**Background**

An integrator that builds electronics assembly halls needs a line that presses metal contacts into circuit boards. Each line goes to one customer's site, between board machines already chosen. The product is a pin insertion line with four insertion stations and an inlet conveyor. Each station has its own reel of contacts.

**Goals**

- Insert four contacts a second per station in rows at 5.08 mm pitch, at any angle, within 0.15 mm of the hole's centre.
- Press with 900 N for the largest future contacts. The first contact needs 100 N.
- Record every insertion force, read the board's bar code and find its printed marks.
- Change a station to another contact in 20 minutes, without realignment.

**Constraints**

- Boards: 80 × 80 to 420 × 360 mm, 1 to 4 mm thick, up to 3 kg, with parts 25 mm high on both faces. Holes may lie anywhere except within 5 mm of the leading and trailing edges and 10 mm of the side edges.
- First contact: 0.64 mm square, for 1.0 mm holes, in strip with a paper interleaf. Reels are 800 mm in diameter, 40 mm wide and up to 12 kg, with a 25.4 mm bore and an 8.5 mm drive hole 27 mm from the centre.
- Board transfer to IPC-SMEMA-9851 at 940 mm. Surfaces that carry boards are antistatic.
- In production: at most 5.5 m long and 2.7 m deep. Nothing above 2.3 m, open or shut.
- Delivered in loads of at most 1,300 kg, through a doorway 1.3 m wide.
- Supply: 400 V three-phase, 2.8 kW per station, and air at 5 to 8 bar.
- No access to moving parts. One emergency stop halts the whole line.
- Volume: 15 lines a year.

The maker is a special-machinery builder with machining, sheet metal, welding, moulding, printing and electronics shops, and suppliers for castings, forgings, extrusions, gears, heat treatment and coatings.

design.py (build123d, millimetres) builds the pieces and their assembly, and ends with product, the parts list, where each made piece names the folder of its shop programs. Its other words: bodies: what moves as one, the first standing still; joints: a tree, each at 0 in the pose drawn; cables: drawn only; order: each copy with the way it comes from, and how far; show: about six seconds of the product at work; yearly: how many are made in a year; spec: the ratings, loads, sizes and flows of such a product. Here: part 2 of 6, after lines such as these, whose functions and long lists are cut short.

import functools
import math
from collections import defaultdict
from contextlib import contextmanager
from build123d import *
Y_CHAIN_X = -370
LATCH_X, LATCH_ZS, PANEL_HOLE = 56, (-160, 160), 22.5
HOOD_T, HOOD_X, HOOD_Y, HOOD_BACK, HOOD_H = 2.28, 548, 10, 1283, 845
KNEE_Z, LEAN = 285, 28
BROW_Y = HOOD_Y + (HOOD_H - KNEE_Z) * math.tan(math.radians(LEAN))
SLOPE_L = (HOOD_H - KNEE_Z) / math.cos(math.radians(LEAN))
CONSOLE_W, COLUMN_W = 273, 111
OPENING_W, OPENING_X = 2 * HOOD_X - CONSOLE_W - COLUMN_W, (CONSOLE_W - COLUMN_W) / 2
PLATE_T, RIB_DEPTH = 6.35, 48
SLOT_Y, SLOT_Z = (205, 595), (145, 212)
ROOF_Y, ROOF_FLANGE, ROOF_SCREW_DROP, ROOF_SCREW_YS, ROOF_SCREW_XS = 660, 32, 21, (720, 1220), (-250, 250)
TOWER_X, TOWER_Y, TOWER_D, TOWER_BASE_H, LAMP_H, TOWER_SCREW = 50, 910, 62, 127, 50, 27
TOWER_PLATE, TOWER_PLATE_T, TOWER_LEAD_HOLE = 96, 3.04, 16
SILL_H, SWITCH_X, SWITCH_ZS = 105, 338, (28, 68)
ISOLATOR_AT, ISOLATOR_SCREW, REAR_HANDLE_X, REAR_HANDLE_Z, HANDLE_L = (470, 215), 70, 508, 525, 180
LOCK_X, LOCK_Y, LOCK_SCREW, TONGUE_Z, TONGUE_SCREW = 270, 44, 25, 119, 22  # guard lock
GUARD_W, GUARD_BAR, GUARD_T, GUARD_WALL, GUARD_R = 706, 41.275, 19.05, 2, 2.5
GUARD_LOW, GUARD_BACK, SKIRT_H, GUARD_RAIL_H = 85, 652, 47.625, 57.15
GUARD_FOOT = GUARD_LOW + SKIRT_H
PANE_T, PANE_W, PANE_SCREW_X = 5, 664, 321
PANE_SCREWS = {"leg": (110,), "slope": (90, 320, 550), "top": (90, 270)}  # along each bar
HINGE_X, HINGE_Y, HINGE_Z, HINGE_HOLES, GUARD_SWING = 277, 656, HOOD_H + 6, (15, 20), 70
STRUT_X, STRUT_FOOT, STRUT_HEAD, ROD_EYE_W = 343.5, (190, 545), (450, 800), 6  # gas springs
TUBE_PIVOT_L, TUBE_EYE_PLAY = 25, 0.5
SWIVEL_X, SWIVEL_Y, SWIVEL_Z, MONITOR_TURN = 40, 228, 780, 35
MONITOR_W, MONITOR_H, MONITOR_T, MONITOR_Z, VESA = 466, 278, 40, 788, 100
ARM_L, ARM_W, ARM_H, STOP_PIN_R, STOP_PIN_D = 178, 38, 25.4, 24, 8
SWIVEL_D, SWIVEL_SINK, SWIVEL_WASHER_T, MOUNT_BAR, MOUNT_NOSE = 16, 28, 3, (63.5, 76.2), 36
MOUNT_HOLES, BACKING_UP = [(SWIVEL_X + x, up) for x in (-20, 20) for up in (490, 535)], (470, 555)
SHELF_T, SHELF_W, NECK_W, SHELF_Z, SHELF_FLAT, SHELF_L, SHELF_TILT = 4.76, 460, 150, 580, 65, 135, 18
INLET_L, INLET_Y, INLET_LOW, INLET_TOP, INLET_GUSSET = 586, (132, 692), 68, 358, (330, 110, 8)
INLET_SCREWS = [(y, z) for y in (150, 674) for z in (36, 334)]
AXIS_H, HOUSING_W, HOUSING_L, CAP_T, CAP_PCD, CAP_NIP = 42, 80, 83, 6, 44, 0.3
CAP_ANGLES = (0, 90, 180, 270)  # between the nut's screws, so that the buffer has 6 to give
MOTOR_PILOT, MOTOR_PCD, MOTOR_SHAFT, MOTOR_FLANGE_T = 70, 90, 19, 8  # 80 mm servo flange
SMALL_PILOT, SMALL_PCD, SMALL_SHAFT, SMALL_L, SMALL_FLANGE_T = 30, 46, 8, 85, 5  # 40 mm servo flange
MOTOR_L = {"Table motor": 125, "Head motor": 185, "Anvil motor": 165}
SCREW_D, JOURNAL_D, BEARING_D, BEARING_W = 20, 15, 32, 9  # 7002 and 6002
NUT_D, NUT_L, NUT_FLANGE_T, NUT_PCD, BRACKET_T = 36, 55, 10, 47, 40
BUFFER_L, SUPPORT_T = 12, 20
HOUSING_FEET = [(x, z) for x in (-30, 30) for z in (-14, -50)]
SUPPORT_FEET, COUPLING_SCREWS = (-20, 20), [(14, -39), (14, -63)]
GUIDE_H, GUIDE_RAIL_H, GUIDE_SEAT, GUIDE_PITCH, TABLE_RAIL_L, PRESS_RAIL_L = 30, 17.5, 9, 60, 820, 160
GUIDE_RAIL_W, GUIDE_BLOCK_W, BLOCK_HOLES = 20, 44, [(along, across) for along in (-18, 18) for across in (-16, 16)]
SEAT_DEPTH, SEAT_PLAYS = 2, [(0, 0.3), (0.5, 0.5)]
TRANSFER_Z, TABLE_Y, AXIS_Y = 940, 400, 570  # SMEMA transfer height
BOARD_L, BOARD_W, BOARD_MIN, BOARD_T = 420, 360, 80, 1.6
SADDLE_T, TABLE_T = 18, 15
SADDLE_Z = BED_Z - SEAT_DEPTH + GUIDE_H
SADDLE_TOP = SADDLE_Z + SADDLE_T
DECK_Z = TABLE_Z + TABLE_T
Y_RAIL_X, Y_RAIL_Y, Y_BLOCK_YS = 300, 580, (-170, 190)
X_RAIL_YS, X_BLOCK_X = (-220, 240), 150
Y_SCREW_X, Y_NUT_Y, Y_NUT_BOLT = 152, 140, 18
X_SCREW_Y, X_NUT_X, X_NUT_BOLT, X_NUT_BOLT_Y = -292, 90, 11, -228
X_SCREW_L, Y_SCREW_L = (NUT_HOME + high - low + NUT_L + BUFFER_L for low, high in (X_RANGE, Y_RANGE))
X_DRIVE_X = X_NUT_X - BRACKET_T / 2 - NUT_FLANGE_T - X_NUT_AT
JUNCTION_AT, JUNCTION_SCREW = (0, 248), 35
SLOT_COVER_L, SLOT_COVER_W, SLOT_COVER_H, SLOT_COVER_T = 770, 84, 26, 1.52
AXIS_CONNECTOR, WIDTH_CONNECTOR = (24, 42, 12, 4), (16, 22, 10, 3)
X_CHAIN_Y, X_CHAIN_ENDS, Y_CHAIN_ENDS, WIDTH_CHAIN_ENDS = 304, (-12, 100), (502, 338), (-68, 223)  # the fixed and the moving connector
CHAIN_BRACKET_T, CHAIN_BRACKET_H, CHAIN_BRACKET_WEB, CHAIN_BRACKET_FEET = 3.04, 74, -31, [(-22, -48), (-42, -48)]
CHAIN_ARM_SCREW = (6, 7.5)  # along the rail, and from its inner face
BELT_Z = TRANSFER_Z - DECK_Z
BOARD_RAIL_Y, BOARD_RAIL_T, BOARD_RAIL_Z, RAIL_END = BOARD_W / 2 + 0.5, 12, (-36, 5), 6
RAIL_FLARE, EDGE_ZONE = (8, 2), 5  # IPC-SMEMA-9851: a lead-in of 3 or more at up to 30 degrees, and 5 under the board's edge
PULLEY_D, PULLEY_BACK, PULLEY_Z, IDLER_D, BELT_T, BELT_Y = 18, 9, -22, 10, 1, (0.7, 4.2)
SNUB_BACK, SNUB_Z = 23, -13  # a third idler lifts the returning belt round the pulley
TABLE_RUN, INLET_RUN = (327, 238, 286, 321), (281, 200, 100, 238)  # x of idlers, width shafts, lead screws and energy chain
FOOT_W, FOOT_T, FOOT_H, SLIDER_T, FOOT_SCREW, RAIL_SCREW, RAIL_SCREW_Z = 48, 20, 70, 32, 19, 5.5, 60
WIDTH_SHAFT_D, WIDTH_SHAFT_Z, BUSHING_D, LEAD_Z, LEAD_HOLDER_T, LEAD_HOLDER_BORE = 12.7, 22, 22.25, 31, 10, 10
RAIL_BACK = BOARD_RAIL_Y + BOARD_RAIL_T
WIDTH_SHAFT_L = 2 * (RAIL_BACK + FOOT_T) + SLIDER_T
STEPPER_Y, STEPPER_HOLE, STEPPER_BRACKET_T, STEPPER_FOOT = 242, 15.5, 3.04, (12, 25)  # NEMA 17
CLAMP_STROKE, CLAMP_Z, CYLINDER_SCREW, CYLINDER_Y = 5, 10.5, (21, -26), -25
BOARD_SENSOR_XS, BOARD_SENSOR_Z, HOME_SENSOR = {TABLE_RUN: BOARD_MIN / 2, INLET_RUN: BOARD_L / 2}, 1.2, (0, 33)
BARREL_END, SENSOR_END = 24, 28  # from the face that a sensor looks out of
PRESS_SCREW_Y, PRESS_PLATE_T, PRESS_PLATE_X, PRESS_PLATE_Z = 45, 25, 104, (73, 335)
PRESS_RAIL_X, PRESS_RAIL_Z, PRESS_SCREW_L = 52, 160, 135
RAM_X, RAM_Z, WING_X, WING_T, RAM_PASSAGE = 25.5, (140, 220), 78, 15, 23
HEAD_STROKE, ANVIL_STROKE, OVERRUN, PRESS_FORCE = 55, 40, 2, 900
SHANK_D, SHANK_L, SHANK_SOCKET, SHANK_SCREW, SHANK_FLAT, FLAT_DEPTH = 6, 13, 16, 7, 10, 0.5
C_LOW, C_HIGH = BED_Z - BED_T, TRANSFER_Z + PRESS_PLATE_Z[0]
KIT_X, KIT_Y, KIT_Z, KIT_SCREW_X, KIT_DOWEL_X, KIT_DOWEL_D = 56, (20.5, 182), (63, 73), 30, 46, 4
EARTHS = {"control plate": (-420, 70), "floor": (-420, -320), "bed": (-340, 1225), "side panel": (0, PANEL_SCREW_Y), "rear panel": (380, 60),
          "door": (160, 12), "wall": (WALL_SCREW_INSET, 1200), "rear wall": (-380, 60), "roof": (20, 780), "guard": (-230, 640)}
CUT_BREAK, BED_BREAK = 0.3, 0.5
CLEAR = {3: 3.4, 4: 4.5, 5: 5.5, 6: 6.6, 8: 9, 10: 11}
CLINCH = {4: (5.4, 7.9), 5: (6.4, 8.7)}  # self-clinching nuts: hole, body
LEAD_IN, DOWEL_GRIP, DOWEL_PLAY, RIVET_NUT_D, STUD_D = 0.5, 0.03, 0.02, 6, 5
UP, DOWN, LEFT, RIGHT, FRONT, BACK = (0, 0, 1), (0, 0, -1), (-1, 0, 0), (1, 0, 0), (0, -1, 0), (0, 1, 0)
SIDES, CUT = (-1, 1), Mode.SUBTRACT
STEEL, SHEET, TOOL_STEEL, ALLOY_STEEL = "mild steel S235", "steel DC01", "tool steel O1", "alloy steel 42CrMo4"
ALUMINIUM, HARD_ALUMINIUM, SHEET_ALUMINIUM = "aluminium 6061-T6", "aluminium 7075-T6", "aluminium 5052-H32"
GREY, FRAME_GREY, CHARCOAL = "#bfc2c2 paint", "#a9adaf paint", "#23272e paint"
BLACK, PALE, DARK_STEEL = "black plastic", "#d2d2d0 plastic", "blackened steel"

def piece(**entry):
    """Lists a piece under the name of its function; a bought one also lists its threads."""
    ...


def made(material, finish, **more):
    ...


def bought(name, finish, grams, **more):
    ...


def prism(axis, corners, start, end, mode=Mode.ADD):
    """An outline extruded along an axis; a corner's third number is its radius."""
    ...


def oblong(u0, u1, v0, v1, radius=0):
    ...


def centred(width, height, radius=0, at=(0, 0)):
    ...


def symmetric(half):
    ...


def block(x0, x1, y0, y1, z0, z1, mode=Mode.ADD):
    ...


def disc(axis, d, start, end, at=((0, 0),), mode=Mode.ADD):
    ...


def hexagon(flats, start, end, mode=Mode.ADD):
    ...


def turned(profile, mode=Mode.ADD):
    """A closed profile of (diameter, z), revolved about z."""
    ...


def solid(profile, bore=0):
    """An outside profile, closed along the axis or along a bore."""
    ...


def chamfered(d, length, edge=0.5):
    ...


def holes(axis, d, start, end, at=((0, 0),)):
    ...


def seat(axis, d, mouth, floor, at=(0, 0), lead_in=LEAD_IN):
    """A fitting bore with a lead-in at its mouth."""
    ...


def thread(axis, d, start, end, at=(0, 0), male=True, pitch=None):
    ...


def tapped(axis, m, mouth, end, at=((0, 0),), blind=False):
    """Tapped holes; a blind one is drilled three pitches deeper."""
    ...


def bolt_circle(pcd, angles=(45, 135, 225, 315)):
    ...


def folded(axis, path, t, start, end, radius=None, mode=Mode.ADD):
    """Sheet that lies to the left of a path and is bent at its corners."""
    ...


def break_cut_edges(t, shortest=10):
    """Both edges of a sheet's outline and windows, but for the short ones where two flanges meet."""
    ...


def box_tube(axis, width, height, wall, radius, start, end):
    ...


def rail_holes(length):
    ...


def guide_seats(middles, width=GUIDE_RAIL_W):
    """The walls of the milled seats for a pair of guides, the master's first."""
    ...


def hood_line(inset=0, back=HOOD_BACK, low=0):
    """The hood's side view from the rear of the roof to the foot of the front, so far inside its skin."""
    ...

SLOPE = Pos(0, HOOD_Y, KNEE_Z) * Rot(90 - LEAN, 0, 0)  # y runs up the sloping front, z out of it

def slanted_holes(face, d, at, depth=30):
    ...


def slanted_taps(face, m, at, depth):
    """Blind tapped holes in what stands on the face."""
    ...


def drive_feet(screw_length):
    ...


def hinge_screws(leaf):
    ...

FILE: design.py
@made(SHEET, "#121212 paint")
def make_sill():
    with BuildPart() as sill:
        folded("X", [(0, 0), (GUARD_T + HOOD_T, 0), (GUARD_T + HOOD_T, SILL_H)], HOOD_T, 1 - OPENING_W / 2, OPENING_W / 2 - 1)
        break_cut_edges(HOOD_T)
        holes("Z", CLEAR[4], 0, HOOD_T, [(x, 7) for x in ROOF_SCREW_XS])
        holes("Y", CLINCH[4][0], GUARD_T, GUARD_T + HOOD_T, [(SWITCH_X, z) for z in SWITCH_ZS])
        holes("Y", 10, GUARD_T, GUARD_T + HOOD_T, [(SWITCH_X, sum(SWITCH_ZS) / 2)])
    return sill.part


@bought("inductive safety switch, two channels, 24 V", "#8a8d90 plastic", 70)
def make_guard_switch():
    with BuildPart() as switch:
        prism("Y", oblong(-13, 13, 16, GUARD_LOW - 3, 4), -15, 0)
        holes("Y", CLEAR[4], -15, 0, [(0, z) for z in SWITCH_ZS])
    return switch.part


GUARD_LOCK = "guard lock to ISO 14119 with its RFID coded tongue, 1000 N, two channels, opened by 24 V 5 W"
LOCK_SCREWS, TONGUE_SCREWS = [(s * LOCK_SCREW, LOCK_Y) for s in SIDES], [(s * TONGUE_SCREW, TONGUE_Z) for s in SIDES]


@bought(GUARD_LOCK, BLACK, 260)
def make_guard_lock():
    """The bolt that it shoots through the tongue's eye is left off"""
    with BuildPart() as lock:
        prism("Z", centred(2 * LOCK_SCREW + 14, 20, 3, (0, LOCK_Y)), 0, 6)
        prism("Z", centred(30, 20, 2, (0, LOCK_Y)), 6, TONGUE_Z + 11)
        prism("Z", centred(7, 20, 0, (0, LOCK_Y - 2)), TONGUE_Z - 10, TONGUE_Z + 11, CUT)
        holes("Z", CLEAR[5], 0, 6, LOCK_SCREWS)
    return lock.part


@bought(GUARD_LOCK, "steel", 35)
def make_lock_tongue():
    back = HOOD_Y + GUARD_T
    with BuildPart() as tongue:
        prism("Y", centred(2 * TONGUE_SCREW + 12, 16, 3, (0, TONGUE_Z)), back, back + 3)
        prism("X", [(back, TONGUE_Z - 7), (LOCK_Y + 6, TONGUE_Z - 7, 6), (LOCK_Y + 6, TONGUE_Z + 7, 6), (back, TONGUE_Z + 7)], -1.5, 1.5)
        holes("X", 8, -1.5, 1.5, [(LOCK_Y - 1, TONGUE_Z)])
        holes("Y", CLEAR[4], back, back + 3, TONGUE_SCREWS)
    return tongue.part


@bought("main isolator 3 x 400 V 25 A in its box, with two cable glands", "#8f9294 paint", 1300)
def make_isolator():
    with BuildPart() as isolator:
        prism("Y", centred(110, 190, 6), 0, 130)
        disc("Y", 60, 130, 136)
        block(-7, 7, 136, 156, -28, 28)
        disc("Z", 28, -95, -118, [(-15, 50)])
        disc("Y", 26, 0, -24)
        tapped("Y", 5, 0, 10, [(0, s * ISOLATOR_SCREW) for s in SIDES])
    return isolator.part


def bow_handle(reach, radius):
    half = HANDLE_L / 2
    with BuildPart() as handle:
        with BuildLine(Plane.XZ):
            FilletPolyline((-half, 0), (-half, reach), (half, reach), (half, 0), radius=radius)
        with BuildSketch(Pos(-half, 0, 0)):
            Circle(6)
        sweep()
        tapped("Z", 6, 0, 13, [(s * half, 0) for s in SIDES])
    return handle.part


@bought("bow handle 180 x 42, M6", "aluminium", 75)
def make_guard_handle():
    return bow_handle(42, 24)


@bought("arch handle 180 x 95, M6", "aluminium", 90)
def make_rear_handle():
    return bow_handle(95, 80)


def button_body(length):
    """Its contact blocks are drawn as one slim body"""
    disc("Z", 22, 0, -16)
    prism("Z", centred(14, 14, 1), -16, -length)
    thread("Z", 22, 0, -16, pitch=1.5)


@bought("emergency stop button 22 mm, two break contacts, 24 V", "#b3130f plastic", 70)
def make_stop_button():
    with BuildPart() as button:
        turned([(0, 0), (29, 0), (29, 10), (22, 12), (22, 18), (40, 20), (40, 27), (32, 32), (0, 34)])
        button_body(42)
    return button.part


@bought("emergency stop backing disc 78", "#e3cf2a plastic", 10)
def make_stop_disc():
    with BuildPart() as backing:
        turned([(PANEL_HOLE, 0), (78, 0), (76, 2), (PANEL_HOLE, 2)])
    return backing.part


@bought("push button 22 mm, one make contact, 24 V", BLACK, 35)
def make_push_button():
    with BuildPart() as button:
        turned([(0, 0), (29, 0), (28, 9), (23, 9), (23, 11), (0, 12)])
        button_body(40)
    return button.part


@bought("pilot lamp 22 mm, white LED 24 V 0.5 W", "white plastic", 25)
def make_pilot_lamp():
    with BuildPart() as lamp:
        turned([(0, 0), (29, 0), (28, 7), (20, 11), (0, 12)])
        button_body(40)
    return lamp.part


@made(STEEL, FRAME_GREY)
def make_tower_plate():
    with BuildPart() as plate:
        prism("Z", centred(TOWER_PLATE, TOWER_PLATE, 4), 0, TOWER_PLATE_T)
        holes("Z", TOWER_LEAD_HOLE, 0, TOWER_PLATE_T)
        holes("Z", CLEAR[5], 0, TOWER_PLATE_T, [(0, s * TOWER_SCREW) for s in SIDES])
    return plate.part


TOWER = "signal tower, four LED tiers, 24 V 8 W"


@bought(TOWER, BLACK, 260)
def make_tower_base():
    with BuildPart() as base:
        turned([(0, 0), (76, 0), (76, 6), (40, 6), (36, 22), (25, 26), (25, 76), (44, 82), (TOWER_D, 94), (TOWER_D, TOWER_BASE_H), (0, TOWER_BASE_H)])
        holes("Z", CLEAR[5], 0, 6, [(0, s * TOWER_SCREW) for s in SIDES])
    return base.part


def tower_tier(height=LAMP_H):
    with BuildPart() as tier:
        turned([(0, 0), (TOWER_D - 3, 0), (TOWER_D, 3), (TOWER_D, height - 3), (TOWER_D - 3, height), (0, height)])
    return tier.part


@bought(TOWER, "#17692c plastic", 70)
def make_green_tier():
    return tower_tier()


@bought(TOWER, "#e0cf28 plastic", 70)
def make_yellow_tier():
    return tower_tier()


@bought(TOWER, "#1d449c plastic", 70)
def make_blue_tier():
    return tower_tier()


@bought(TOWER, "#a81c22 plastic", 85)
def make_red_tier():
    return tower_tier(LAMP_H + 20)


# ======== Guard: a TIG welded tube frame with the pane screwed in from behind

KNEE_MITRE, BROW_MITRE = LEAN / 2, (90 - LEAN) / 2
GUARD_BARS = {  # length of the outer face, and the mitres at its ends
    "leg": (KNEE_Z - GUARD_FOOT, 0, KNEE_MITRE),
    "slope": (SLOPE_L, KNEE_MITRE, BROW_MITRE),
    "top": (GUARD_BACK - BROW_Y, BROW_MITRE, 0),
}
GUARD_FACES = {"leg": Pos(0, HOOD_Y, GUARD_FOOT) * Rot(90, 0, 0), "slope": SLOPE, "top": Pos(0, BROW_Y, HOOD_H)}
GUARD_BAR_X, GUARD_SPAN = (GUARD_W - GUARD_BAR) / 2, GUARD_W - 2 * GUARD_BAR


def guard_bar(which):
    """A side bar along y; it is drilled along both edges, and so serves left and right; the spare holes vent it."""
    length, first, last = GUARD_BARS[which]
    start, end, z = GUARD_T * math.tan(math.radians(first)), GUARD_T * math.tan(math.radians(last)), GUARD_T / 2
    with BuildPart() as bar:
        box_tube("Y", GUARD_BAR, GUARD_T, GUARD_WALL, GUARD_R, 0, length)
        prism("X", [(0, z), (start, -z), (length - end, -z), (length, z)], -GUARD_BAR, GUARD_BAR, Mode.INTERSECT)
        holes("Z", RIVET_NUT_D, -z, GUARD_WALL - z, [(s * (GUARD_BAR_X - PANE_SCREW_X), y) for s in SIDES for y in PANE_SCREWS[which]])
    return bar.part


@made(STEEL, GREY)
def make_guard_leg_bar():
    return guard_bar("leg")


@made(STEEL, GREY)
def make_guard_slope_bar():
    return guard_bar("slope")


@made(STEEL, GREY)
def make_guard_top_bar():
    return guard_bar("top")


@made(STEEL, GREY)
def make_guard_skirt():
    with BuildPart() as skirt:
        box_tube("X", GUARD_T, SKIRT_H, GUARD_WALL, GUARD_R, -GUARD_W / 2, GUARD_W / 2)
        holes("Y", RIVET_NUT_D, GUARD_T / 2, 0, [(LOCK_X + x, z - GUARD_LOW - SKIRT_H / 2) for x, z in TONGUE_SCREWS])
    return skirt.part


@made(STEEL, GREY)
def make_guard_handle_rail():
    with BuildPart() as rail:
        box_tube("X", GUARD_T, GUARD_RAIL_H, GUARD_WALL, GUARD_R, -GUARD_SPAN / 2, GUARD_SPAN / 2)
        chamfer(rail.edges().filter_by(Plane.YZ), CUT_BREAK)
        for d, face in ((CLEAR[6], -GUARD_T / 2), (12, GUARD_T / 2)):  # the screws' heads pass through the inner wall
            holes("Y", d, face, 0, [(s * HANDLE_L / 2, 0) for s in SIDES])
    return rail.part


@made(STEEL, GREY)
def make_guard_hinge_rail():
    middle = GUARD_BACK - GUARD_BAR / 2
    with BuildPart() as rail:
        prism("X", centred(GUARD_BAR, GUARD_T), -GUARD_SPAN / 2, GUARD_SPAN / 2)
        tapped("Z", 5, GUARD_T / 2, 0, [(x, y - middle) for x, y in hinge_screws(-1)], blind=True)
        tapped("Z", 5, -GUARD_T / 2, 0, [(EARTHS["guard"][0], EARTHS["guard"][1] - middle)], blind=True)
    return rail.part


@made(STEEL, GREY)
def make_guard_lug():
    top = HOOD_H - GUARD_T - STRUT_HEAD[1]
    with BuildPart() as lug:
        prism("X", symmetric([(10, -12, 6), (28, top)]), -PLATE_T / 2, PLATE_T / 2)
        tapped("X", 6, PLATE_T / 2, -PLATE_T / 2)
    return lug.part


@made("PET", "clear")
def make_guard_pane():
    with BuildPart() as pane:
        folded("X", hood_line(GUARD_T, GUARD_BACK - 28, GUARD_FOOT + 42), PANE_T, -PANE_W / 2, PANE_W / 2, radius=12)
        for which, face in GUARD_FACES.items():
            slanted_holes(face, 5.5, [(s * PANE_SCREW_X, y) for s in SIDES for y in PANE_SCREWS[which]])
    return pane.part


HINGE = "screw-on hinge 50 x 60, zinc die-cast"


def hinge_leaf(side):
    prism("Z", oblong(-25, 25, side * 6.5, side * 30, 2), -6, -1)
    holes("Z", CLEAR[5], -6, -1, [(s * HINGE_HOLES[0], side * HINGE_HOLES[1]) for s in SIDES])


@bought(HINGE, GREY, 55)
def make_hinge_fixed_leaf():
    with BuildPart() as leaf:
        hinge_leaf(1)
        for s in SIDES:
            disc("X", 11, s * 12.1, s * 25)
            block(s * 12.1, s * 22, 0, 8, -5, -1)
        disc("X", 6, -13, 13)
    return leaf.part


@bought(HINGE, GREY, 45)
def make_hinge_moving_leaf():
    with BuildPart() as leaf:
        hinge_leaf(-1)
        disc("X", 11, -12, 12)
        block(-12, 12, -8, 0, -5, -1)
        holes("X", 6.1, -12, 12)
    return leaf.part


def strut_length(swing):
    head = Vector(STRUT_HEAD[0] - HINGE_Y, STRUT_HEAD[1] - HINGE_Z).rotate(Axis.Z, -swing)
    return math.dist((HINGE_Y + head.X, HINGE_Z + head.Y), STRUT_FOOT)


STRUT = "friction-stop gas spring 8/18, 160 N, holding 100 N, with eyes"
STRUT_L, STRUT_STROKE = strut_length(0), strut_length(GUARD_SWING) - strut_length(0)


@bought(STRUT, "black paint", 230)
def make_gas_spring_tube():
    eye = TUBE_PIVOT_L - TUBE_EYE_PLAY
    with BuildPart() as tube:
        disc("X", 17, -eye / 2, eye / 2)
        disc("Z", 9, 0, 20)
        disc("Z", 18, 20, STRUT_STROKE + 75)
        holes("Z", 15, 24, STRUT_STROKE + 50)
        holes("Z", 8.06, 24, STRUT_STROKE + 75)
        holes("X", 8.1, -13, 13)
    return tube.part


@bought(STRUT, "chrome", 130)
def make_gas_spring_rod():
    with BuildPart() as rod:
        disc("Z", 14.94, 40, 50)
        disc("Z", 8, 50, STRUT_L - 20)
        prism("X", oblong(-8, 8, STRUT_L - 22, STRUT_L + 8, 6), 0.05 - ROD_EYE_W / 2, ROD_EYE_W / 2 - 0.05)
        holes("X", 8.1, -4, 4, [(0, STRUT_L)])
    return rod.part


# ======== Monitor on its swivel arm

@made(STEEL, GREY)
def make_console_backing():
    with BuildPart() as backing:  # leads the monitor's moment into wall and rib
        prism("Z", oblong(HOOD_T, CONSOLE_W - PLATE_T, *BACKING_UP, 2), -PLATE_T, 0)
        holes("Z", CLEAR[8], -PLATE_T, 0, MOUNT_HOLES)
    return backing.part


STOP_PIN_AT = bolt_circle(2 * STOP_PIN_R, [270 + MONITOR_TURN / 2])[0]
STOP_ARC = Edge.make_circle(STOP_PIN_R, start_angle=270 - MONITOR_TURN / 2, end_angle=270 + MONITOR_TURN / 2)


@made(ALUMINIUM, CHARCOAL)
def make_monitor_block():
    width, height = MOUNT_BAR
    console = lambda z: (HOOD_Y + (SWIVEL_Z + z - KNEE_Z) * math.tan(math.radians(LEAN)) - SWIVEL_Y, z)
    with BuildPart() as mount:
        prism("X", [(-MOUNT_NOSE, 0), (-MOUNT_NOSE, -height), console(-height), console(0)], -width / 2, width / 2)
        seat("Z", SWIVEL_D, 0, -SWIVEL_SINK)
        tapped("Z", 12, -SWIVEL_SINK, -SWIVEL_SINK - 21, blind=True)
        holes("Z", STOP_PIN_D - DOWEL_GRIP, 0, -height, [STOP_PIN_AT])
        slanted_taps(Pos(-SWIVEL_X, -SWIVEL_Y, -SWIVEL_Z) * SLOPE, 8, MOUNT_HOLES, 14)
    return mount.part


@made(ALUMINIUM, CHARCOAL)
def make_monitor_arm():
    with BuildPart() as arm:
        prism("Z", symmetric([(ARM_W / 2, -ARM_L), (ARM_W / 2, ARM_W / 2, 16)]), 0, ARM_H)
        seat("Z", SWIVEL_D, ARM_H, 0)
        with BuildSketch():
            SlotArc(STOP_ARC, STOP_PIN_D + 0.1)
        extrude(amount=ARM_H, dir=UP, mode=CUT)
        tapped("Y", 6, -ARM_L, 15 - ARM_L, [(s * 10, ARM_H / 2) for s in SIDES], blind=True)
    return arm.part


SHELF_FACE = Pos(0, -SHELF_FLAT, SHELF_Z - MONITOR_Z) * Rot(SHELF_TILT, 0, 0)  # top of the sloping tray
KEYBOARD_SCREWS = [(s * 150, -SHELF_L / 2) for s in SIDES]
VESA_HOLES = [(x * VESA / 2, z * VESA / 2) for x in SIDES for z in SIDES]  # VESA MIS-D 100
ARM_SCREWS = [(s * 10, SWIVEL_Z + SWIVEL_WASHER_T + ARM_H / 2 - MONITOR_Z) for s in SIDES]


@made(SHEET_ALUMINIUM, "#2e343e paint")
def make_keyboard_shelf():
    low = SHELF_Z - MONITOR_Z
    edge, lip = (SHELF_FACE * Pos(0, -SHELF_L, 0)).position, (SHELF_FACE * Pos(0, -SHELF_L, 16)).position
    with BuildPart() as shelf:
        folded("X", [(-SHELF_T, 65), (-SHELF_T, low), (-SHELF_FLAT, low), (edge.Y, edge.Z), (lip.Y, lip.Z)], SHELF_T, -SHELF_W / 2, SHELF_W / 2, radius=7.5)
        prism("Z", symmetric([(SHELF_W / 2, -300), (SHELF_W / 2, 16 - SHELF_FLAT), (NECK_W / 2, -16), (NECK_W / 2, 10)]), -400, 100, Mode.INTERSECT)
        break_cut_edges(SHELF_T)
        holes("Y", CLEAR[4], -SHELF_T, 0, VESA_HOLES)
        holes("Y", CLEAR[6], -SHELF_T, 0, ARM_SCREWS)
        slanted_holes(SHELF_FACE, CLEAR[4], KEYBOARD_SCREWS)
    return shelf.part


@bought("19 inch touch monitor, 24 V 25 W, VESA 100", "#16181b plastic", 3900)
def make_monitor():
    with BuildPart() as monitor:
        prism("Y", centred(MONITOR_W, MONITOR_H, 5), -MONITOR_T, 18 - MONITOR_T)
        prism("Y", centred(320, 210, 20), 18 - MONITOR_T, -8)
        disc("Y", 14, -8, 0, VESA_HOLES)
        prism("Y", centred(MONITOR_W - 50, MONITOR_H - 56), -MONITOR_T, 3 - MONITOR_T, CUT)
        tapped("Y", 4, 0, -9, VESA_HOLES)
    return monitor.part


@bought("19 inch touch monitor, 24 V 25 W, VESA 100", "#e9ded6 plastic", 400)
def make_monitor_screen():
    with BuildPart() as screen:
        prism("Y", centred(MONITOR_W - 50, MONITOR_H - 56), 1 - MONITOR_T, 3 - MONITOR_T)
    return screen.part


@bought("flat industrial keyboard, USB 5 V", "#20252e plastic", 700)
def make_keyboard():
    with BuildPart() as keyboard:
        prism("Z", centred(420, 116, 5, (0, -SHELF_L / 2)), 0, 10)
        with BuildSketch(Pos(0, -SHELF_L / 2, 10)):
            with GridLocations(21, 21, 19, 5):
                Rectangle(18, 18)
        extrude(amount=1.5)
        tapped("Z", 4, 0, 8, KEYBOARD_SCREWS)
    return keyboard.part


# ======== Inlet housing: one TIG weldment, with x = 0 on the first cell's wall

INLET_FLOOR = [(-INLET_L, INLET_LOW), (-INLET_GUSSET[0], INLET_LOW), (-INLET_GUSSET[1], INLET_GUSSET[2]), (0, INLET_GUSSET[2])]
INLET_INSIDE = (INLET_Y[0] + HOOD_T, INLET_Y[1] - HOOD_T)
INLET_MID = (-INLET_L / 2, sum(INLET_Y) / 2)
INLET_PANE_SCREWS = [(x * 266, y * 255) for x in SIDES for y in SIDES]


@made(SHEET, GREY)
def make_inlet_side():
    with BuildPart() as side:
        prism("Y", [*INLET_FLOOR, (0, INLET_TOP), (-INLET_L, INLET_TOP, 4)], 0, HOOD_T)
        break_cut_edges(HOOD_T)
    return side.part


@made(SHEET, GREY)
def make_inlet_floor():
    with BuildPart() as floor:
        folded("Y", [*INLET_FLOOR, (0, 52)], HOOD_T, *INLET_INSIDE)
        break_cut_edges(HOOD_T)
        holes("X", CLINCH[5][0], 0, -HOOD_T, INLET_SCREWS[::2])
    return floor.part


@made(SHEET, GREY)
def make_inlet_top():
    with BuildPart() as top:
        folded("Y", [(0, INLET_TOP - 38), (0, INLET_TOP), (-INLET_L, INLET_TOP), (-INLET_L, INLET_LOW + HOOD_T)], HOOD_T, *INLET_INSIDE)
        prism("Z", centred(500, 480, 5, INLET_MID), INLET_TOP, INLET_TOP - HOOD_T, CUT)
        prism("X", oblong(*SLOT_Y, *SLOT_Z, 3), -INLET_L, HOOD_T - INLET_L, CUT)
        break_cut_edges(HOOD_T)
        holes("X", CLINCH[5][0], 0, -HOOD_T, INLET_SCREWS[1::2])
        holes("Z", CLINCH[4][0], INLET_TOP, INLET_TOP - HOOD_T, [(INLET_MID[0] + x, INLET_MID[1] + y) for x, y in INLET_PANE_SCREWS])
    return top.part


@made("PC", "clear")
def make_inlet_pane():
    with BuildPart() as pane:
        prism("Z", centred(556, 534, 6), 0, PANE_T)
        holes("Z", 5.5, 0, PANE_T, INLET_PANE_SCREWS)
    return pane.part


@made(STEEL, GREY)
def make_inlet_deck():
    with BuildPart() as deck:
        prism("Z", oblong(-254, 254, INLET_INSIDE[0] - TABLE_Y, INLET_INSIDE[1] - TABLE_Y, 2), -PLATE_T, 0)
        prism("Z", centred(330, 340, 20), -PLATE_T, 0, CUT)
        conveyor_holes(INLET_RUN, PLATE_T)
    return deck.part


# ======== Ball screw drive: z runs from the bearing face along the screw, the foot lies toward +y

@made(ALUMINIUM, "aluminium")
def make_drive_housing():
    half = HOUSING_W / 2
    with BuildPart() as housing:
        prism("Z", oblong(-half, half, -half, AXIS_H, 2), -HOUSING_L, -CAP_NIP)  # the bearings stand proud, so that the cap clamps them
        seat("Z", BEARING_D, -CAP_NIP, -2 * BEARING_W)
        holes("Z", CAP_BORE, 0, -HOUSING_L)
        holes("Z", 46, -HOUSING_L, -22)  # room for lock nut and coupling
        seat("Z", MOTOR_PILOT, -HOUSING_L, 4 - HOUSING_L)
        tapped("Z", 4, -CAP_NIP, -11, bolt_circle(CAP_PCD, CAP_ANGLES), blind=True)
        tapped("Z", 6, -HOUSING_L, 14 - HOUSING_L, bolt_circle(MOTOR_PCD), blind=True)
        tapped("Y", 6, AXIS_H, AXIS_H - 14, HOUSING_FEET, blind=True)
        holes("Y", 10, -half, 0, COUPLING_SCREWS)  # a key reaches the coupling's clamp screws
    return housing.part


CAP_PROFILE, CAP_BORE = chamfered(56, CAP_T), 27


@made(ALUMINIUM, "aluminium")
def make_bearing_cap():
    with BuildPart() as cap:
        turned(solid(CAP_PROFILE, CAP_BORE))
        holes("Z", CLEAR[4], 0, CAP_T, bolt_circle(CAP_PCD, CAP_ANGLES))
    return cap.part


@made(ALUMINIUM, "aluminium")
def make_end_support():
    with BuildPart() as support:
        prism("Z", symmetric([(30, -24, 10), (30, AXIS_H)]), 0, SUPPORT_T)
        seat("Z", BEARING_D, SUPPORT_T, 8)  # the bearing floats as the screw warms
        holes("Z", 24, 0, SUPPORT_T)
        tapped("Y", 6, AXIS_H, AXIS_H - 14, [(x, SUPPORT_T / 2) for x in SUPPORT_FEET], blind=True)
    return support.part


def nut_seat():
    seat("Z", NUT_D, 0, BRACKET_T)
    tapped("Z", 6, 0, 12, bolt_circle(NUT_PCD), blind=True)


@made(ALUMINIUM, "aluminium")
def make_saddle_nut_bracket():
    top = AXIS_H + SADDLE_Z - SLOT_COVER_T - C_LOW
    with BuildPart() as bracket:
        prism("Z", symmetric([(30, -28, 10), (30, top)]), 0, BRACKET_T)
        nut_seat()
        tapped("Y", 8, top, top - 19, [(s * Y_NUT_BOLT, BRACKET_T / 2) for s in SIDES], blind=True)
    return bracket.part


@made(ALUMINIUM, "aluminium")
def make_table_nut_bracket():
    sole, bolts = SADDLE_TOP + AXIS_H - DECK_Z, X_SCREW_Y - X_NUT_BOLT_Y
    with BuildPart() as bracket:
        prism("Z", [(30, -30, 10), (30, 28, 10), (-30, 28, 10), (-30, sole, 10), (bolts - 13, sole), (bolts - 13, -30, 2)], 0, BRACKET_T)
        nut_seat()
        holes("Y", CLEAR[8], -30, sole, [(bolts, BRACKET_T / 2 + s * X_NUT_BOLT) for s in SIDES])
    return bracket.part


def ring(bore, outside, length):
    with BuildPart() as plain:
        turned([(bore, 0), (outside, 0), (outside, length), (bore, length)])
    return plain.part


# A bearing's balls and seals are drawn as one with its outer ring
THRUST_PAIR, SPINDLE_BEARING = "matched pair of sealed angular contact ball bearings 7002", "sealed angular contact ball bearing 7001"


@bought(THRUST_PAIR, "steel", 40)
def make_thrust_pair_outer():
    return ring(20.5, BEARING_D, 2 * BEARING_W)


@bought(THRUST_PAIR, "steel", 20)
def make_thrust_pair_inner():
    return ring(JOURNAL_D, 20.4, 2 * BEARING_W)


@piece(bought="BEARING 6002")
def make_end_bearing_outer():
    return ring(20.5, BEARING_D, BEARING_W)


@piece(bought="BEARING 6002")
def make_end_bearing_inner():
    return ring(JOURNAL_D, 20.4, BEARING_W)


@bought("precision lock nut M15 x 1", DARK_STEEL, 25)
def make_lock_nut():
    with BuildPart() as nut:
        disc("Z", 20, 0, -5)
        hexagon(22, -5, -13)
        holes("Z", JOURNAL_D, 0, -13)
        thread("Z", JOURNAL_D, 0, -13, male=False, pitch=1)
    return nut.part


@bought("bellows coupling 19 / 12 with clamping hubs, 10 N m", "aluminium", 110)
def make_coupling():
    bellows = [(40 - 8 * (k % 2), -57 + 2 * k) for k in range(7)]
    with BuildPart() as coupling:
        turned([(MOTOR_SHAFT, -70), (40, -70), *bellows, (40, -33), (12, -33), (12, -47), (MOTOR_SHAFT, -47)])
        for _, z in COUPLING_SCREWS:
            block(0, 20, -0.5, 0.5, z - 6, z + 6, CUT)
        holes("Y", 7.5, -20, -5, COUPLING_SCREWS)
        holes("Y", CLEAR[4], -5, 0, COUPLING_SCREWS)
        tapped("Y", 4, 0.5, 17, COUPLING_SCREWS)
    return coupling.part


@bought("polyurethane buffer ring 35 x 22 x 12", "#c9a23a rubber", 8, material="rubber")
def make_buffer():
    return ring(22, 35, BUFFER_L)


ANVIL_BUFFER_L = RAM_Z[0] - ANVIL_STROKE - PRESS_PLATE_Z[0]


@bought("polyurethane buffer ring 35 x 22 x 27", "#c9a23a rubber", 18, material="rubber")
def make_anvil_buffer():
    return ring(22, 35, ANVIL_BUFFER_L)


def ball_screw(length, supported):
    """The ball track is drawn plain"""
    tail = [(SCREW_D, length + 10), (JOURNAL_D + 0.01, length + 10), (JOURNAL_D + 0.01, length + 19), (14, length + 20), (0, length + 20)]
    free = [(SCREW_D, length - 1), (SCREW_D - 2, length), (0, length)]
    with BuildPart() as screw:
        turned([(0, -46), (11, -46), (12, -45.5), (12, -32), (JOURNAL_D, -32), (JOURNAL_D, 0), (SCREW_D, 0), *(tail if supported else free)])
        thread("Z", JOURNAL_D, -32, -17, pitch=1)
    return screw.part


def ball_nut():
    with BuildPart() as nut:
        turned([(20.1, 0), (58, 0), (58, NUT_FLANGE_T), (NUT_D - 0.04, NUT_FLANGE_T), (NUT_D - 0.04, NUT_L - 1), (NUT_D - 2, NUT_L), (20.1, NUT_L)])
        prism("Z", centred(60, 44), 0, NUT_L, Mode.INTERSECT)
        holes("Z", CLEAR[6], 0, NUT_FLANGE_T, bolt_circle(NUT_PCD))
    return nut.part


LEADS = {"Table": 20, "Saddle": 20, "Head": 20, "Anvil": 10}
BALL_SCREWS = {axis: f"preloaded ball screw 20 x {LEADS[axis]}, {length} long, with wipers"
               for axis, length in (("Table", X_SCREW_L), ("Saddle", Y_SCREW_L), ("Head", PRESS_SCREW_L), ("Anvil", PRESS_SCREW_L))}


@bought(BALL_SCREWS["Table"], "steel", 1250)
def make_table_ball_screw():
    return ball_screw(X_SCREW_L, True)


@bought(BALL_SCREWS["Table"], "steel", 380)
def make_table_ball_nut():
    return ball_nut()


@bought(BALL_SCREWS["Saddle"], "steel", 1100)
def make_saddle_ball_screw():
    return ball_screw(Y_SCREW_L, True)


@bought(BALL_SCREWS["Saddle"], "steel", 380)
def make_saddle_ball_nut():
    return ball_nut()


@bought(BALL_SCREWS["Head"], "steel", 370)
def make_head_ball_screw():
    return ball_screw(PRESS_SCREW_L, False)


@bought(BALL_SCREWS["Head"], "steel", 380)
def make_head_ball_nut():
    return ball_nut()


@bought(BALL_SCREWS["Anvil"], "steel", 370)
def make_anvil_ball_screw():
    return ball_screw(PRESS_SCREW_L, False)


@bought(BALL_SCREWS["Anvil"], "steel", 380)
def make_anvil_ball_nut():
    return ball_nut()


def servo_case(length):
    """Flange face on z = 0, shaft toward +z; one keyed socket carries power, brake and encoder."""
    with BuildPart() as case:
        prism("Z", centred(HOUSING_W, HOUSING_W, 4), -MOTOR_FLANGE_T, 0)
        prism("Z", symmetric([(24, -40, 3), (24, -24, 5), (40, -24, 3), (40, 24, 3), (24, 24, 5), (24, 40, 3)]), 28 - length, -MOTOR_FLANGE_T)
        disc("Z", 68, -length, 28 - length)
        disc("Z", MOTOR_PILOT - 0.03, 0, 3)
        disc("Y", 22, -40, -52, [(0, 45 - length)])
        holes("Z", MOTOR_SHAFT + 0.1, 3, -14)
        holes("Z", 40.1, -14, -80)
        holes("Z", CLEAR[6], 0, -MOTOR_FLANGE_T, bolt_circle(MOTOR_PCD))
    return case.part


def servo_rotor():
    with BuildPart() as rotor:
        turned([(0, -79.95), (40, -79.95), (40, -14.05), (MOTOR_SHAFT, -14.05), (MOTOR_SHAFT, 34), (MOTOR_SHAFT - 2, 35), (0, 35)])
    return rotor.part


TABLE_SERVO = "servo motor 400 V 750 W, 2.4 N m, absolute encoder"
HEAD_SERVO = "servo motor 400 V 1000 W, 3.2 N m, absolute encoder, 24 V brake"
ANVIL_SERVO = "servo motor 400 V 750 W, 2.4 N m, absolute encoder, 24 V brake"
SMALL_SERVO = "servo motor 230 V 100 W, 0.32 N m, absolute encoder"


@bought(TABLE_SERVO, "black paint", 1800)
def make_table_motor():
    return servo_case(MOTOR_L["Table motor"])


@bought(TABLE_SERVO, "steel", 700)
def make_table_motor_rotor():
    return servo_rotor()


@bought(HEAD_SERVO, "#8d9194 paint", 3100)
def make_head_motor():
    return servo_case(MOTOR_L["Head motor"])


@bought(HEAD_SERVO, "steel", 900)
def make_head_motor_rotor():
    return servo_rotor()


@bought(ANVIL_SERVO, "black paint", 2600)
def make_anvil_motor():
    return servo_case(MOTOR_L["Anvil motor"])


@bought(ANVIL_SERVO, "steel", 750)
def make_anvil_motor_rotor():
    return servo_rotor()


def rotor_room(shaft, length):
    holes("Z", shaft + 0.1, 5, -6)
    holes("Z", shaft + 8.1, -6, -length)


def flatted_rotor(shaft, length, reach, flat):
    """A rotor whose shaft has a flat toward +x."""
    with BuildPart() as rotor:
        turned([(0, 0.05 - length), (shaft + 8, 0.05 - length), (shaft + 8, -6.05), (shaft - 0.02, -6.05), (shaft - 0.02, reach - 0.5), (shaft - 1, reach), (0, reach)])
        block(shaft / 2 - FLAT_DEPTH, shaft, -shaft, shaft, reach - flat, reach, CUT)
    return rotor.part


@bought(SMALL_SERVO, "#8d9194 paint", 380)
def make_small_servo():
    with BuildPart() as case:
        prism("Z", centred(40, 40, 2), -SMALL_L, 0)
        for s in SIDES:
            prism("Z", centred(16, 16, 3, (s * 20, s * 20)), -SMALL_L, -SMALL_FLANGE_T, CUT)
        disc("Z", SMALL_PILOT - 0.03, 0, 2.5)
        disc("Y", 14, -20, -30, [(0, 15 - SMALL_L)])
        rotor_room(SMALL_SHAFT, 50)
        holes("Z", CLEAR[4], 0, -SMALL_FLANGE_T, bolt_circle(SMALL_PCD, (45, 225)))
    return case.part


@bought(SMALL_SERVO, "steel", 90)
def make_small_servo_rotor():
    return flatted_rotor(SMALL_SHAFT, 50, 25, 18)


# ======== Profile guides: along x, standing on z = 0

GUIDE = "linear ball guide size 20, preloaded, with wipers"


def guide_section(play=0):
    half = GUIDE_RAIL_W / 2 + play
    return symmetric([(half, 0), (half, 9), (half - 2, 11), (half - 2, 12), (half, 14), (half, GUIDE_RAIL_H + play)])


def guide_rail(length):
    with BuildPart() as rail:
        prism("X", guide_section(), -length / 2, length / 2)
        holes("Z", 6, 0, GUIDE_SEAT, [(x, 0) for x in rail_holes(length)])
        holes("Z", 9.5, GUIDE_SEAT, GUIDE_RAIL_H, [(x, 0) for x in rail_holes(length)])
    return rail.part


@bought(GUIDE, "steel", 1810)
def make_table_guide_rail():
    return guide_rail(TABLE_RAIL_L)


@bought(GUIDE, "steel", 350)
def make_press_guide_rail():
    return guide_rail(PRESS_RAIL_L)


@bought(GUIDE, "steel", 300)
def make_guide_block():
    with BuildPart() as runner:
        block(-25, 25, -GUIDE_BLOCK_W / 2, GUIDE_BLOCK_W / 2, 4.6, GUIDE_H)
        block(-38.5, 38.5, -21, 21, 5, GUIDE_H - 1)
        prism("X", guide_section(0.04), -40, 40, CUT)
        tapped("Z", 5, GUIDE_H, GUIDE_H - 6, BLOCK_HOLES)
    return runner.part


# ======== Table: the saddle runs in Y, the table plate on it in X

SADDLE_BLOCK_SCREWS = [(s * Y_RAIL_X + b, y + a) for s in SIDES for y in Y_BLOCK_YS for a, b in BLOCK_HOLES]
TABLE_BLOCK_SCREWS = [(s * X_BLOCK_X + a, y + b) for s in SIDES for y in X_RAIL_YS for a, b in BLOCK_HOLES]

SADDLE_NUT_BOLTS = [(Y_SCREW_X + s * Y_NUT_BOLT, Y_NUT_Y) for s in SIDES]
TABLE_NUT_BOLTS = [(X_NUT_X + s * X_NUT_BOLT, X_NUT_BOLT_Y) for s in SIDES]
SADDLE_X, SADDLE_DOWELS = 415, [(-Y_RAIL_X - (GUIDE_BLOCK_W + KIT_DOWEL_D) / 2, y) for y in Y_BLOCK_YS]  # the master blocks bear on these


def connector_screws(sizes):
    _, width, _, m = sizes
    return [s * (width / 2 - m - 0.5) for s in SIDES]


def chain_connector(sizes):
    """Its chain runs along x."""
    length, width, height, m = sizes
    with BuildPart() as connector:
        prism("X", centred(width, height), -length / 2, length / 2)
        prism("X", centred(width - 4 * m - 1, height - 3), -length / 2, length / 2, CUT)
        holes("Z", CLEAR[m], -height / 2, height / 2, [(0, y) for y in connector_screws(sizes)])
    return connector.part


@bought("end connector of an energy chain 25 x 9, radius 58", BLACK, 8, material="PA6")
def make_axis_chain_end():
    return chain_connector(AXIS_CONNECTOR)


@bought("end connector of an energy chain 9 x 7, radius 38", BLACK, 3, material="PA6")
def make_width_chain_end():
    return chain_connector(WIDTH_CONNECTOR)


@made(STEEL, "zinc steel")
def make_chain_bracket():
    web, top = CHAIN_BRACKET_WEB, CHAIN_BRACKET_H - CHAIN_BRACKET_T
    with BuildPart() as bracket:  # carries the moving end of the X or the Y chain
        folded("X", [(web - 28, 0), (web, 0), (web, top), (23, top)], CHAIN_BRACKET_T, -52, 12)
        holes("Z", CLEAR[5], 0, CHAIN_BRACKET_T, CHAIN_BRACKET_FEET)
        tapped("Z", 4, CHAIN_BRACKET_H, top, [(0, y) for y in connector_screws(AXIS_CONNECTOR)])
    return bracket.part


@made(SHEET, "zinc steel")
def make_slot_cover():
    half = SLOT_COVER_W / 2
    with BuildPart() as cover:  # travels with the saddle, and keeps dropped contacts off the Y screw and out of the cabinet
        folded("Y", symmetric([(half, -SLOT_COVER_H), (half, 0)]), SLOT_COVER_T, -SLOT_COVER_L / 2, SLOT_COVER_L / 2)
        holes("Z", CLEAR[8], 0, -SLOT_COVER_T, [(s * Y_NUT_BOLT, 0) for s in SIDES])
    return cover.part


@made(ALUMINIUM, "#26282b paint")
def make_saddle():
    with BuildPart() as saddle:
        prism("Z", symmetric([(SADDLE_X, -335, 10), (SADDLE_X, -195, 10), (335, -195, 20), (335, 215, 20), (SADDLE_X, 215, 10), (SADDLE_X, 325, 10)]), 0, SADDLE_T)
        prism("Z", oblong(-262, 105, -190, 190, 20), 0, SADDLE_T, CUT)  # the anvil rises through here
        prism("Z", oblong(195, 262, -190, 190, 20), 0, SADDLE_T, CUT)
        holes("Z", CLEAR[5], 0, SADDLE_T, SADDLE_BLOCK_SCREWS)
        holes("Z", 10, TABLE_T, SADDLE_T, SADDLE_BLOCK_SCREWS)
        holes("Z", CLEAR[8], 0, SADDLE_T, SADDLE_NUT_BOLTS)
        holes("Z", CLEAR[6], 0, SADDLE_T, [(X_DRIVE_X + z, X_SCREW_Y + x) for x, z in drive_feet(X_SCREW_L)])
        holes("Z", KIT_DOWEL_D - DOWEL_GRIP, 0, SADDLE_T, SADDLE_DOWELS)
        for walls in guide_seats(X_RAIL_YS):
            block(-SADDLE_X, SADDLE_X, *walls, SADDLE_T - SEAT_DEPTH, SADDLE_T, CUT)
        tapped("Z", 5, SADDLE_T - SEAT_DEPTH, 0, [(x, y) for y in X_RAIL_YS for x in rail_holes(TABLE_RAIL_L)])
        tapped("Z", 5, SADDLE_T, 0, [(Y_CHAIN_X - y, Y_CHAIN_ENDS[1] + x) for x, y in CHAIN_BRACKET_FEET])
        tapped("Z", 4, SADDLE_T, 0, [(X_CHAIN_ENDS[0], X_CHAIN_Y + y) for y in connector_screws(AXIS_CONNECTOR)])
    return saddle.part


def foot_screws(run):
    return [(s * run[1] + k * FOOT_SCREW, y) for y in (-RAIL_BACK - FOOT_T / 2, RAIL_BACK + SLIDER_T + FOOT_T / 2) for s in SIDES for k in SIDES]


def stepper_screws(run):
    return [(s * run[2] + k * STEPPER_FOOT[0], STEPPER_Y - STEPPER_FOOT[1]) for s in SIDES for k in SIDES]


JUNCTION_SCREWS = [(JUNCTION_AT[0] + s * JUNCTION_SCREW, JUNCTION_AT[1]) for s in SIDES]


def conveyor_holes(run, thickness):
    tapped("Z", 5, 0, -thickness, foot_screws(run) + stepper_screws(run))
    tapped("Z", 4, 0, -thickness, JUNCTION_SCREWS)
    tapped("Z", 3, 0, -thickness, [(run[3] + x, WIDTH_CHAIN_ENDS[0]) for x in connector_screws(WIDTH_CONNECTOR)])


@made(ALUMINIUM, "#26282b paint")
def make_table_plate():
    with BuildPart() as plate:
        prism("Z", oblong(-332.5, 332.5, -245, 265, 8), -TABLE_T, 0)
        prism("Z", centred(448, 376, 10), -TABLE_T, 0, CUT)  # the anvil reaches the whole board
        holes("Z", CLEAR[5], 0, -TABLE_T, TABLE_BLOCK_SCREWS)
        tapped("Z", 8, 0, -TABLE_T, TABLE_NUT_BOLTS)
        tapped("Z", 5, 0, -TABLE_T, [(X_CHAIN_ENDS[1] + x, X_CHAIN_Y + y) for x, y in CHAIN_BRACKET_FEET])
        conveyor_holes(TABLE_RUN, TABLE_T)
    return plate.part


# ======== Conveyor: a rail's inner face is y = 0, the top of its belt z = 0

IDLER_Z = -BELT_T - IDLER_D / 2
BELT_MOTOR_HOLE, BELT_SHAFT_D, COUNTERBORE_M3, PULLEY_SCREW = 10, 6, 6, 2.4


def belt_motor_screws(run):
    return [(run[0] - PULLEY_BACK + s * BELT_MOTOR_HOLE, PULLEY_Z) for s in SIDES]


def idler_places(run):
    """The idlers at both ends of a rail, and the snub idler beside its pulley."""
    return [*[(s * run[0], IDLER_Z) for s in SIDES], (run[0] - SNUB_BACK, SNUB_Z)]


def rail_flare(run, side):
    """The lead-in of the guide face at one end of a rail, in plan."""
    end = run[0] + RAIL_END
    return [(side * (end - RAIL_FLARE[0]), 0), (side * end, -RAIL_FLARE[1])]


def board_rail(run):
    """Front and rear rail are the same piece, turned end for end."""
    idler_x, shaft_x, lead_x, chain_x = run
    end, top = idler_x + RAIL_END, BOARD_RAIL_Z[1]
    prism("Y", oblong(-end, end, *BOARD_RAIL_Z, 2), -BOARD_RAIL_T, 0)
    prism("Y", oblong(7 - idler_x, idler_x - 7, -6, -BELT_T - 0.05, 2), 0, BELT_Y[1])  # ledge under the belt
    for s in SIDES:
        prism("Z", [*rail_flare(run, s), (s * end, 0)], -BELT_T, top, CUT)
    holes("Y", 10, 0, -BOARD_RAIL_T, [(idler_x - PULLEY_BACK, PULLEY_Z)])
    holes("Y", CLEAR[3], 0, -BOARD_RAIL_T, belt_motor_screws(run))
    holes("Y", COUNTERBORE_M3, 0, -4, belt_motor_screws(run))
    tapped("Y", 5, 0, -BOARD_RAIL_T, [(s * x + k * RAIL_SCREW, RAIL_SCREW_Z - BELT_Z) for x in (shaft_x, lead_x) for s in SIDES for k in SIDES])
    tapped("Y", 4, 0, -BOARD_RAIL_T, [(BOARD_SENSOR_XS[run], BOARD_SENSOR_Z), *idler_places(run)])
    tapped("Z", 3, top, top - 6, [(s * CHAIN_ARM_SCREW[0] - chain_x, -CHAIN_ARM_SCREW[1]) for s in SIDES], blind=True)


@made(ALUMINIUM, "aluminium")
def make_board_rail():
    with BuildPart() as rail:
        board_rail(TABLE_RUN)
        tapped("Y", 4, 0, -BOARD_RAIL_T, [(s * CYLINDER_SCREW[0], CYLINDER_SCREW[1]) for s in SIDES])
    return rail.part


@made(ALUMINIUM, "aluminium")
def make_inlet_rail():
    with BuildPart() as rail:
        board_rail(INLET_RUN)
    return rail.part


def barrel_sensor():
    with BuildPart() as sensor:
        disc("Z", 4, 0.5, BARREL_END)
        hexagon(5, BARREL_END, SENSOR_END)
        thread("Z", 4, BARREL_END, 0.5)
    return sensor.part


@bought("optical proximity sensor M4, 24 V", "steel", 2)
def make_board_sensor():
    return barrel_sensor()


@bought("inductive proximity sensor M4 for all metals, 24 V", "steel", 2)
def make_home_sensor():
    return barrel_sensor()


CLAMP_SCREWS = [(s * 10, CYLINDER_Y) for s in SIDES]


@made(ALUMINIUM, "aluminium")
def make_clamp_bar():
    with BuildPart() as bar:
        prism("Z", symmetric([(40, -37, 5), (BOARD_L / 2, -12, 3), (BOARD_L / 2, 4)]), 0, 6)
        block(-BOARD_L / 2, BOARD_L / 2, 0.7, 4, -CLAMP_STROKE, 0)  # lip on the board's edge
        holes("Z", CLEAR[4], 0, 6, CLAMP_SCREWS)
    return bar.part


CYLINDER = "guided air cylinder, bore 16, stroke 5, spring extended"


@bought(CYLINDER, "aluminium", 130)
def make_clamp_cylinder():
    with BuildPart() as cylinder:
        prism("Z", centred(58, 26, 2, (0, CYLINDER_Y)), BOARD_RAIL_Z[0], CLAMP_Z - 8 - CLAMP_STROKE)
        holes("Z", 6.06, 0, -20, [(x, CYLINDER_Y) for x in (-21, 0, 21)])
        holes("Z", 16.06, -16, -27, [(0, CYLINDER_Y)])
        holes("Y", CLEAR[4], -BOARD_RAIL_T, -38, [(s * CYLINDER_SCREW[0], CYLINDER_SCREW[1]) for s in SIDES])
    return cylinder.part


@bought(CYLINDER, "steel", 60)
def make_clamp_piston():
    with BuildPart() as piston:
        prism("Z", centred(56, 22, 2, (0, CYLINDER_Y)), CLAMP_Z - 8, CLAMP_Z)
        disc("Z", 6, CLAMP_Z - 8, -14, [(s * 21, CYLINDER_Y) for s in SIDES])
        disc("Z", 6, CLAMP_Z - 8, -16, [(0, CYLINDER_Y)])
        disc("Z", 16, -16, -21, [(0, CYLINDER_Y)])
        tapped("Z", 4, CLAMP_Z, CLAMP_Z - 8, CLAMP_SCREWS)
    return piston.part


BELT_MOTOR = "planetary gear motor 28 mm with encoder, 24 V 20 W, 0.5 N m, 300 rpm"


@bought(BELT_MOTOR, "steel", 170)
def make_belt_motor():
    with BuildPart() as case:
        turned([(0, -62), (26, -62), (26, -28), (28, -28), (28, 0), (9.95, 0), (9.95, 2), (0, 2)])
        rotor_room(BELT_SHAFT_D, 25)
        tapped("Z", 3, 0, -5.5, [(0, s * BELT_MOTOR_HOLE) for s in SIDES])
    return case.part


@bought(BELT_MOTOR, "steel", 30)
def make_belt_motor_shaft():
    return flatted_rotor(BELT_SHAFT_D, 25, BOARD_RAIL_T + EDGE_ZONE, 7)


def flanged_rim(d):
    return [(d, 0.3), (d, BELT_Y[1] + 0.1), (d + 1.4, EDGE_ZONE - 0.5), (d + 1.4, EDGE_ZONE)]


PULLEY_PROFILE = flanged_rim(PULLEY_D)


@made(ALUMINIUM, "aluminium")
def make_belt_pulley():
    with BuildPart() as pulley:
        turned(solid(PULLEY_PROFILE, BELT_SHAFT_D))
        tapped("X", 3, PULLEY_D / 2, 0, [(0, PULLEY_SCREW)])
    return pulley.part


IDLER = "ball bearing idler roller 10 on an M4 stud"


@bought(IDLER, "steel", 2)
def make_idler_stud():
    with BuildPart() as stud:
        turned([(0, -8), (4, -8), (4, 0), (6.5, 0), (6.5, 0.8), (5, 0.8), (5, 4.2), (6.5, 4.2), (6.5, EDGE_ZONE), (0, EDGE_ZONE)])
        hexagon(2.5, EDGE_ZONE, 2.5, CUT)
        thread("Z", 4, 0, -8)
    return stud.part


@bought(IDLER, "steel", 2)
def make_idler_roller():
    with BuildPart() as roller:
        turned([(6.9, 0.3), *flanged_rim(IDLER_D), (6.9, EDGE_ZONE), (6.9, 4.15), (5.06, 4.15), (5.06, 0.85), (6.9, 0.85)])
    return roller.part


def belt_loop(wheels, thickness, width):
    """An endless belt round wheels (x, y, diameter), which are listed counter-clockwise.

    A wheel on the belt's back has the diameter over the belt, with a minus.
    """
    pairs = list(zip(wheels, [*wheels[1:], wheels[0]]))
    normals = [math.atan2(b[1] - a[1], b[0] - a[0]) - math.acos((a[2] - b[2]) / 2 / math.dist(a[:2], b[:2])) for a, b in pairs]
    with BuildPart() as belt:
        for more, mode in ((thickness, Mode.ADD), (0, CUT)):
            rim = lambda wheel, angle: Vector(wheel[:2]) + Vector(math.cos(angle), math.sin(angle)) * (wheel[2] / 2 + more)
            with BuildSketch():
                with BuildLine():
                    for (a, b), on_to, off in zip(pairs, normals, [*normals[1:], normals[0]]):
                        wrap = (off - on_to) % math.copysign(math.tau, b[2])
                        Line(rim(a, on_to), rim(b, on_to))
                        ThreePointArc(rim(b, on_to), rim(b, on_to + wrap / 2), rim(b, off))
                make_face()
            extrude(amount=width, dir=UP, mode=mode)
    return belt.part


def conveyor_belt(run):
    """The small idlers at the rail's very ends keep the gap to the next conveyor short; y points down."""
    far, near, snub = ((x, -z) for x, z in idler_places(run))
    wheels = [(*far, IDLER_D), (*near, IDLER_D), (run[0] - PULLEY_BACK, -PULLEY_Z, PULLEY_D), (*snub, -IDLER_D - 2 * BELT_T)]
    return belt_loop(wheels, BELT_T, BELT_Y[1] - BELT_Y[0])


@bought("elastic antistatic flat belt 3.5 x 1 x 1310, stretched 5%", "#2c6b4a rubber", 6, material="rubber")
def make_board_belt():
    return conveyor_belt(TABLE_RUN)


@bought("elastic antistatic flat belt 3.5 x 1 x 1135, stretched 5%", "#2c6b4a rubber", 5, material="rubber")
def make_inlet_belt():
    return conveyor_belt(INLET_RUN)


CHAIN_ARM_HOLES = [(s * CHAIN_ARM_SCREW[0], BOARD_RAIL_Y + CHAIN_ARM_SCREW[1]) for s in SIDES]


@made(STEEL, "zinc steel")
def make_chain_arm():
    length, width, _, m = WIDTH_CONNECTOR
    with BuildPart() as arm:  # carries the width chain's moving end behind the rear rail
        prism("Z", oblong(-width / 2, width / 2, BOARD_RAIL_Y + 2.5, WIDTH_CHAIN_ENDS[1] + length / 2, 2), 0, CHAIN_BRACKET_T)
        holes("Z", CLEAR[3], 0, CHAIN_BRACKET_T, CHAIN_ARM_HOLES)
        tapped("Z", m, 0, CHAIN_BRACKET_T, [(x, WIDTH_CHAIN_ENDS[1]) for x in connector_screws(WIDTH_CONNECTOR)])
    return arm.part


RAIL_MOUNT_HOLES = [(s * RAIL_SCREW, RAIL_SCREW_Z) for s in SIDES]
FOOT_SHOULDER = 38


def shaft_block(outline):
    prism("Y", symmetric(outline), -FOOT_T / 2, FOOT_T / 2)
    seat("Y", WIDTH_SHAFT_D, FOOT_T / 2, -FOOT_T / 2, (0, WIDTH_SHAFT_Z))
    holes("Z", CLEAR[5], 0, FOOT_SHOULDER, [(s * FOOT_SCREW, 0) for s in SIDES])
    tapped("Z", 5, 0, WIDTH_SHAFT_Z)


@made(ALUMINIUM, "aluminium")
def make_rail_foot():
    neck = RAIL_SCREW + 5
    with BuildPart() as foot:
        shaft_block([(FOOT_W / 2, 0), (FOOT_W / 2, FOOT_SHOULDER), (neck, FOOT_SHOULDER, 3.5), (neck, FOOT_H, 3)])
        holes("Y", CLEAR[5], -FOOT_T / 2, FOOT_T / 2, RAIL_MOUNT_HOLES)
    return foot.part


@made(ALUMINIUM, "aluminium")
def make_shaft_support():
    with BuildPart() as support:
        shaft_block([(FOOT_W / 2, 0), (FOOT_W / 2, FOOT_SHOULDER)])
        tapped("Y", 4, FOOT_T / 2, -FOOT_T / 2, [HOME_SENSOR])
    return support.part


@made(ALUMINIUM, "aluminium")
def make_rail_slider():
    with BuildPart() as slider:
        prism("Y", oblong(-17, 17, 5, FOOT_H, 4), 0, SLIDER_T)
        seat("Y", BUSHING_D, SLIDER_T, 0, (0, WIDTH_SHAFT_Z))
        holes("Y", CLEAR[5], 0, SLIDER_T, RAIL_MOUNT_HOLES)
    return slider.part


@made("hardened shaft steel", "chrome")
def make_width_shaft():
    with BuildPart() as shaft:
        disc("Y", WIDTH_SHAFT_D, 0, WIDTH_SHAFT_L)
    return shaft.part


@bought("linear ball bushing 1/2 x 7/8 x 1 1/4 inch", "steel", 40)
def make_ball_bushing():
    return ring(WIDTH_SHAFT_D + 0.05, BUSHING_D - 0.03, 31.75)


@bought("shaft collar 1/2 inch for an M5 set screw", DARK_STEEL, 35)
def make_stop_collar():
    with BuildPart() as collar:
        turned([(WIDTH_SHAFT_D + 0.03, 0), (28, 0), (28, 10), (WIDTH_SHAFT_D + 0.03, 10)])
        tapped("X", 5, 14, 5, [(0, 5)])
    return collar.part


LEAD_NUT_HOLES = [(s * 8, LEAD_Z) for s in SIDES]
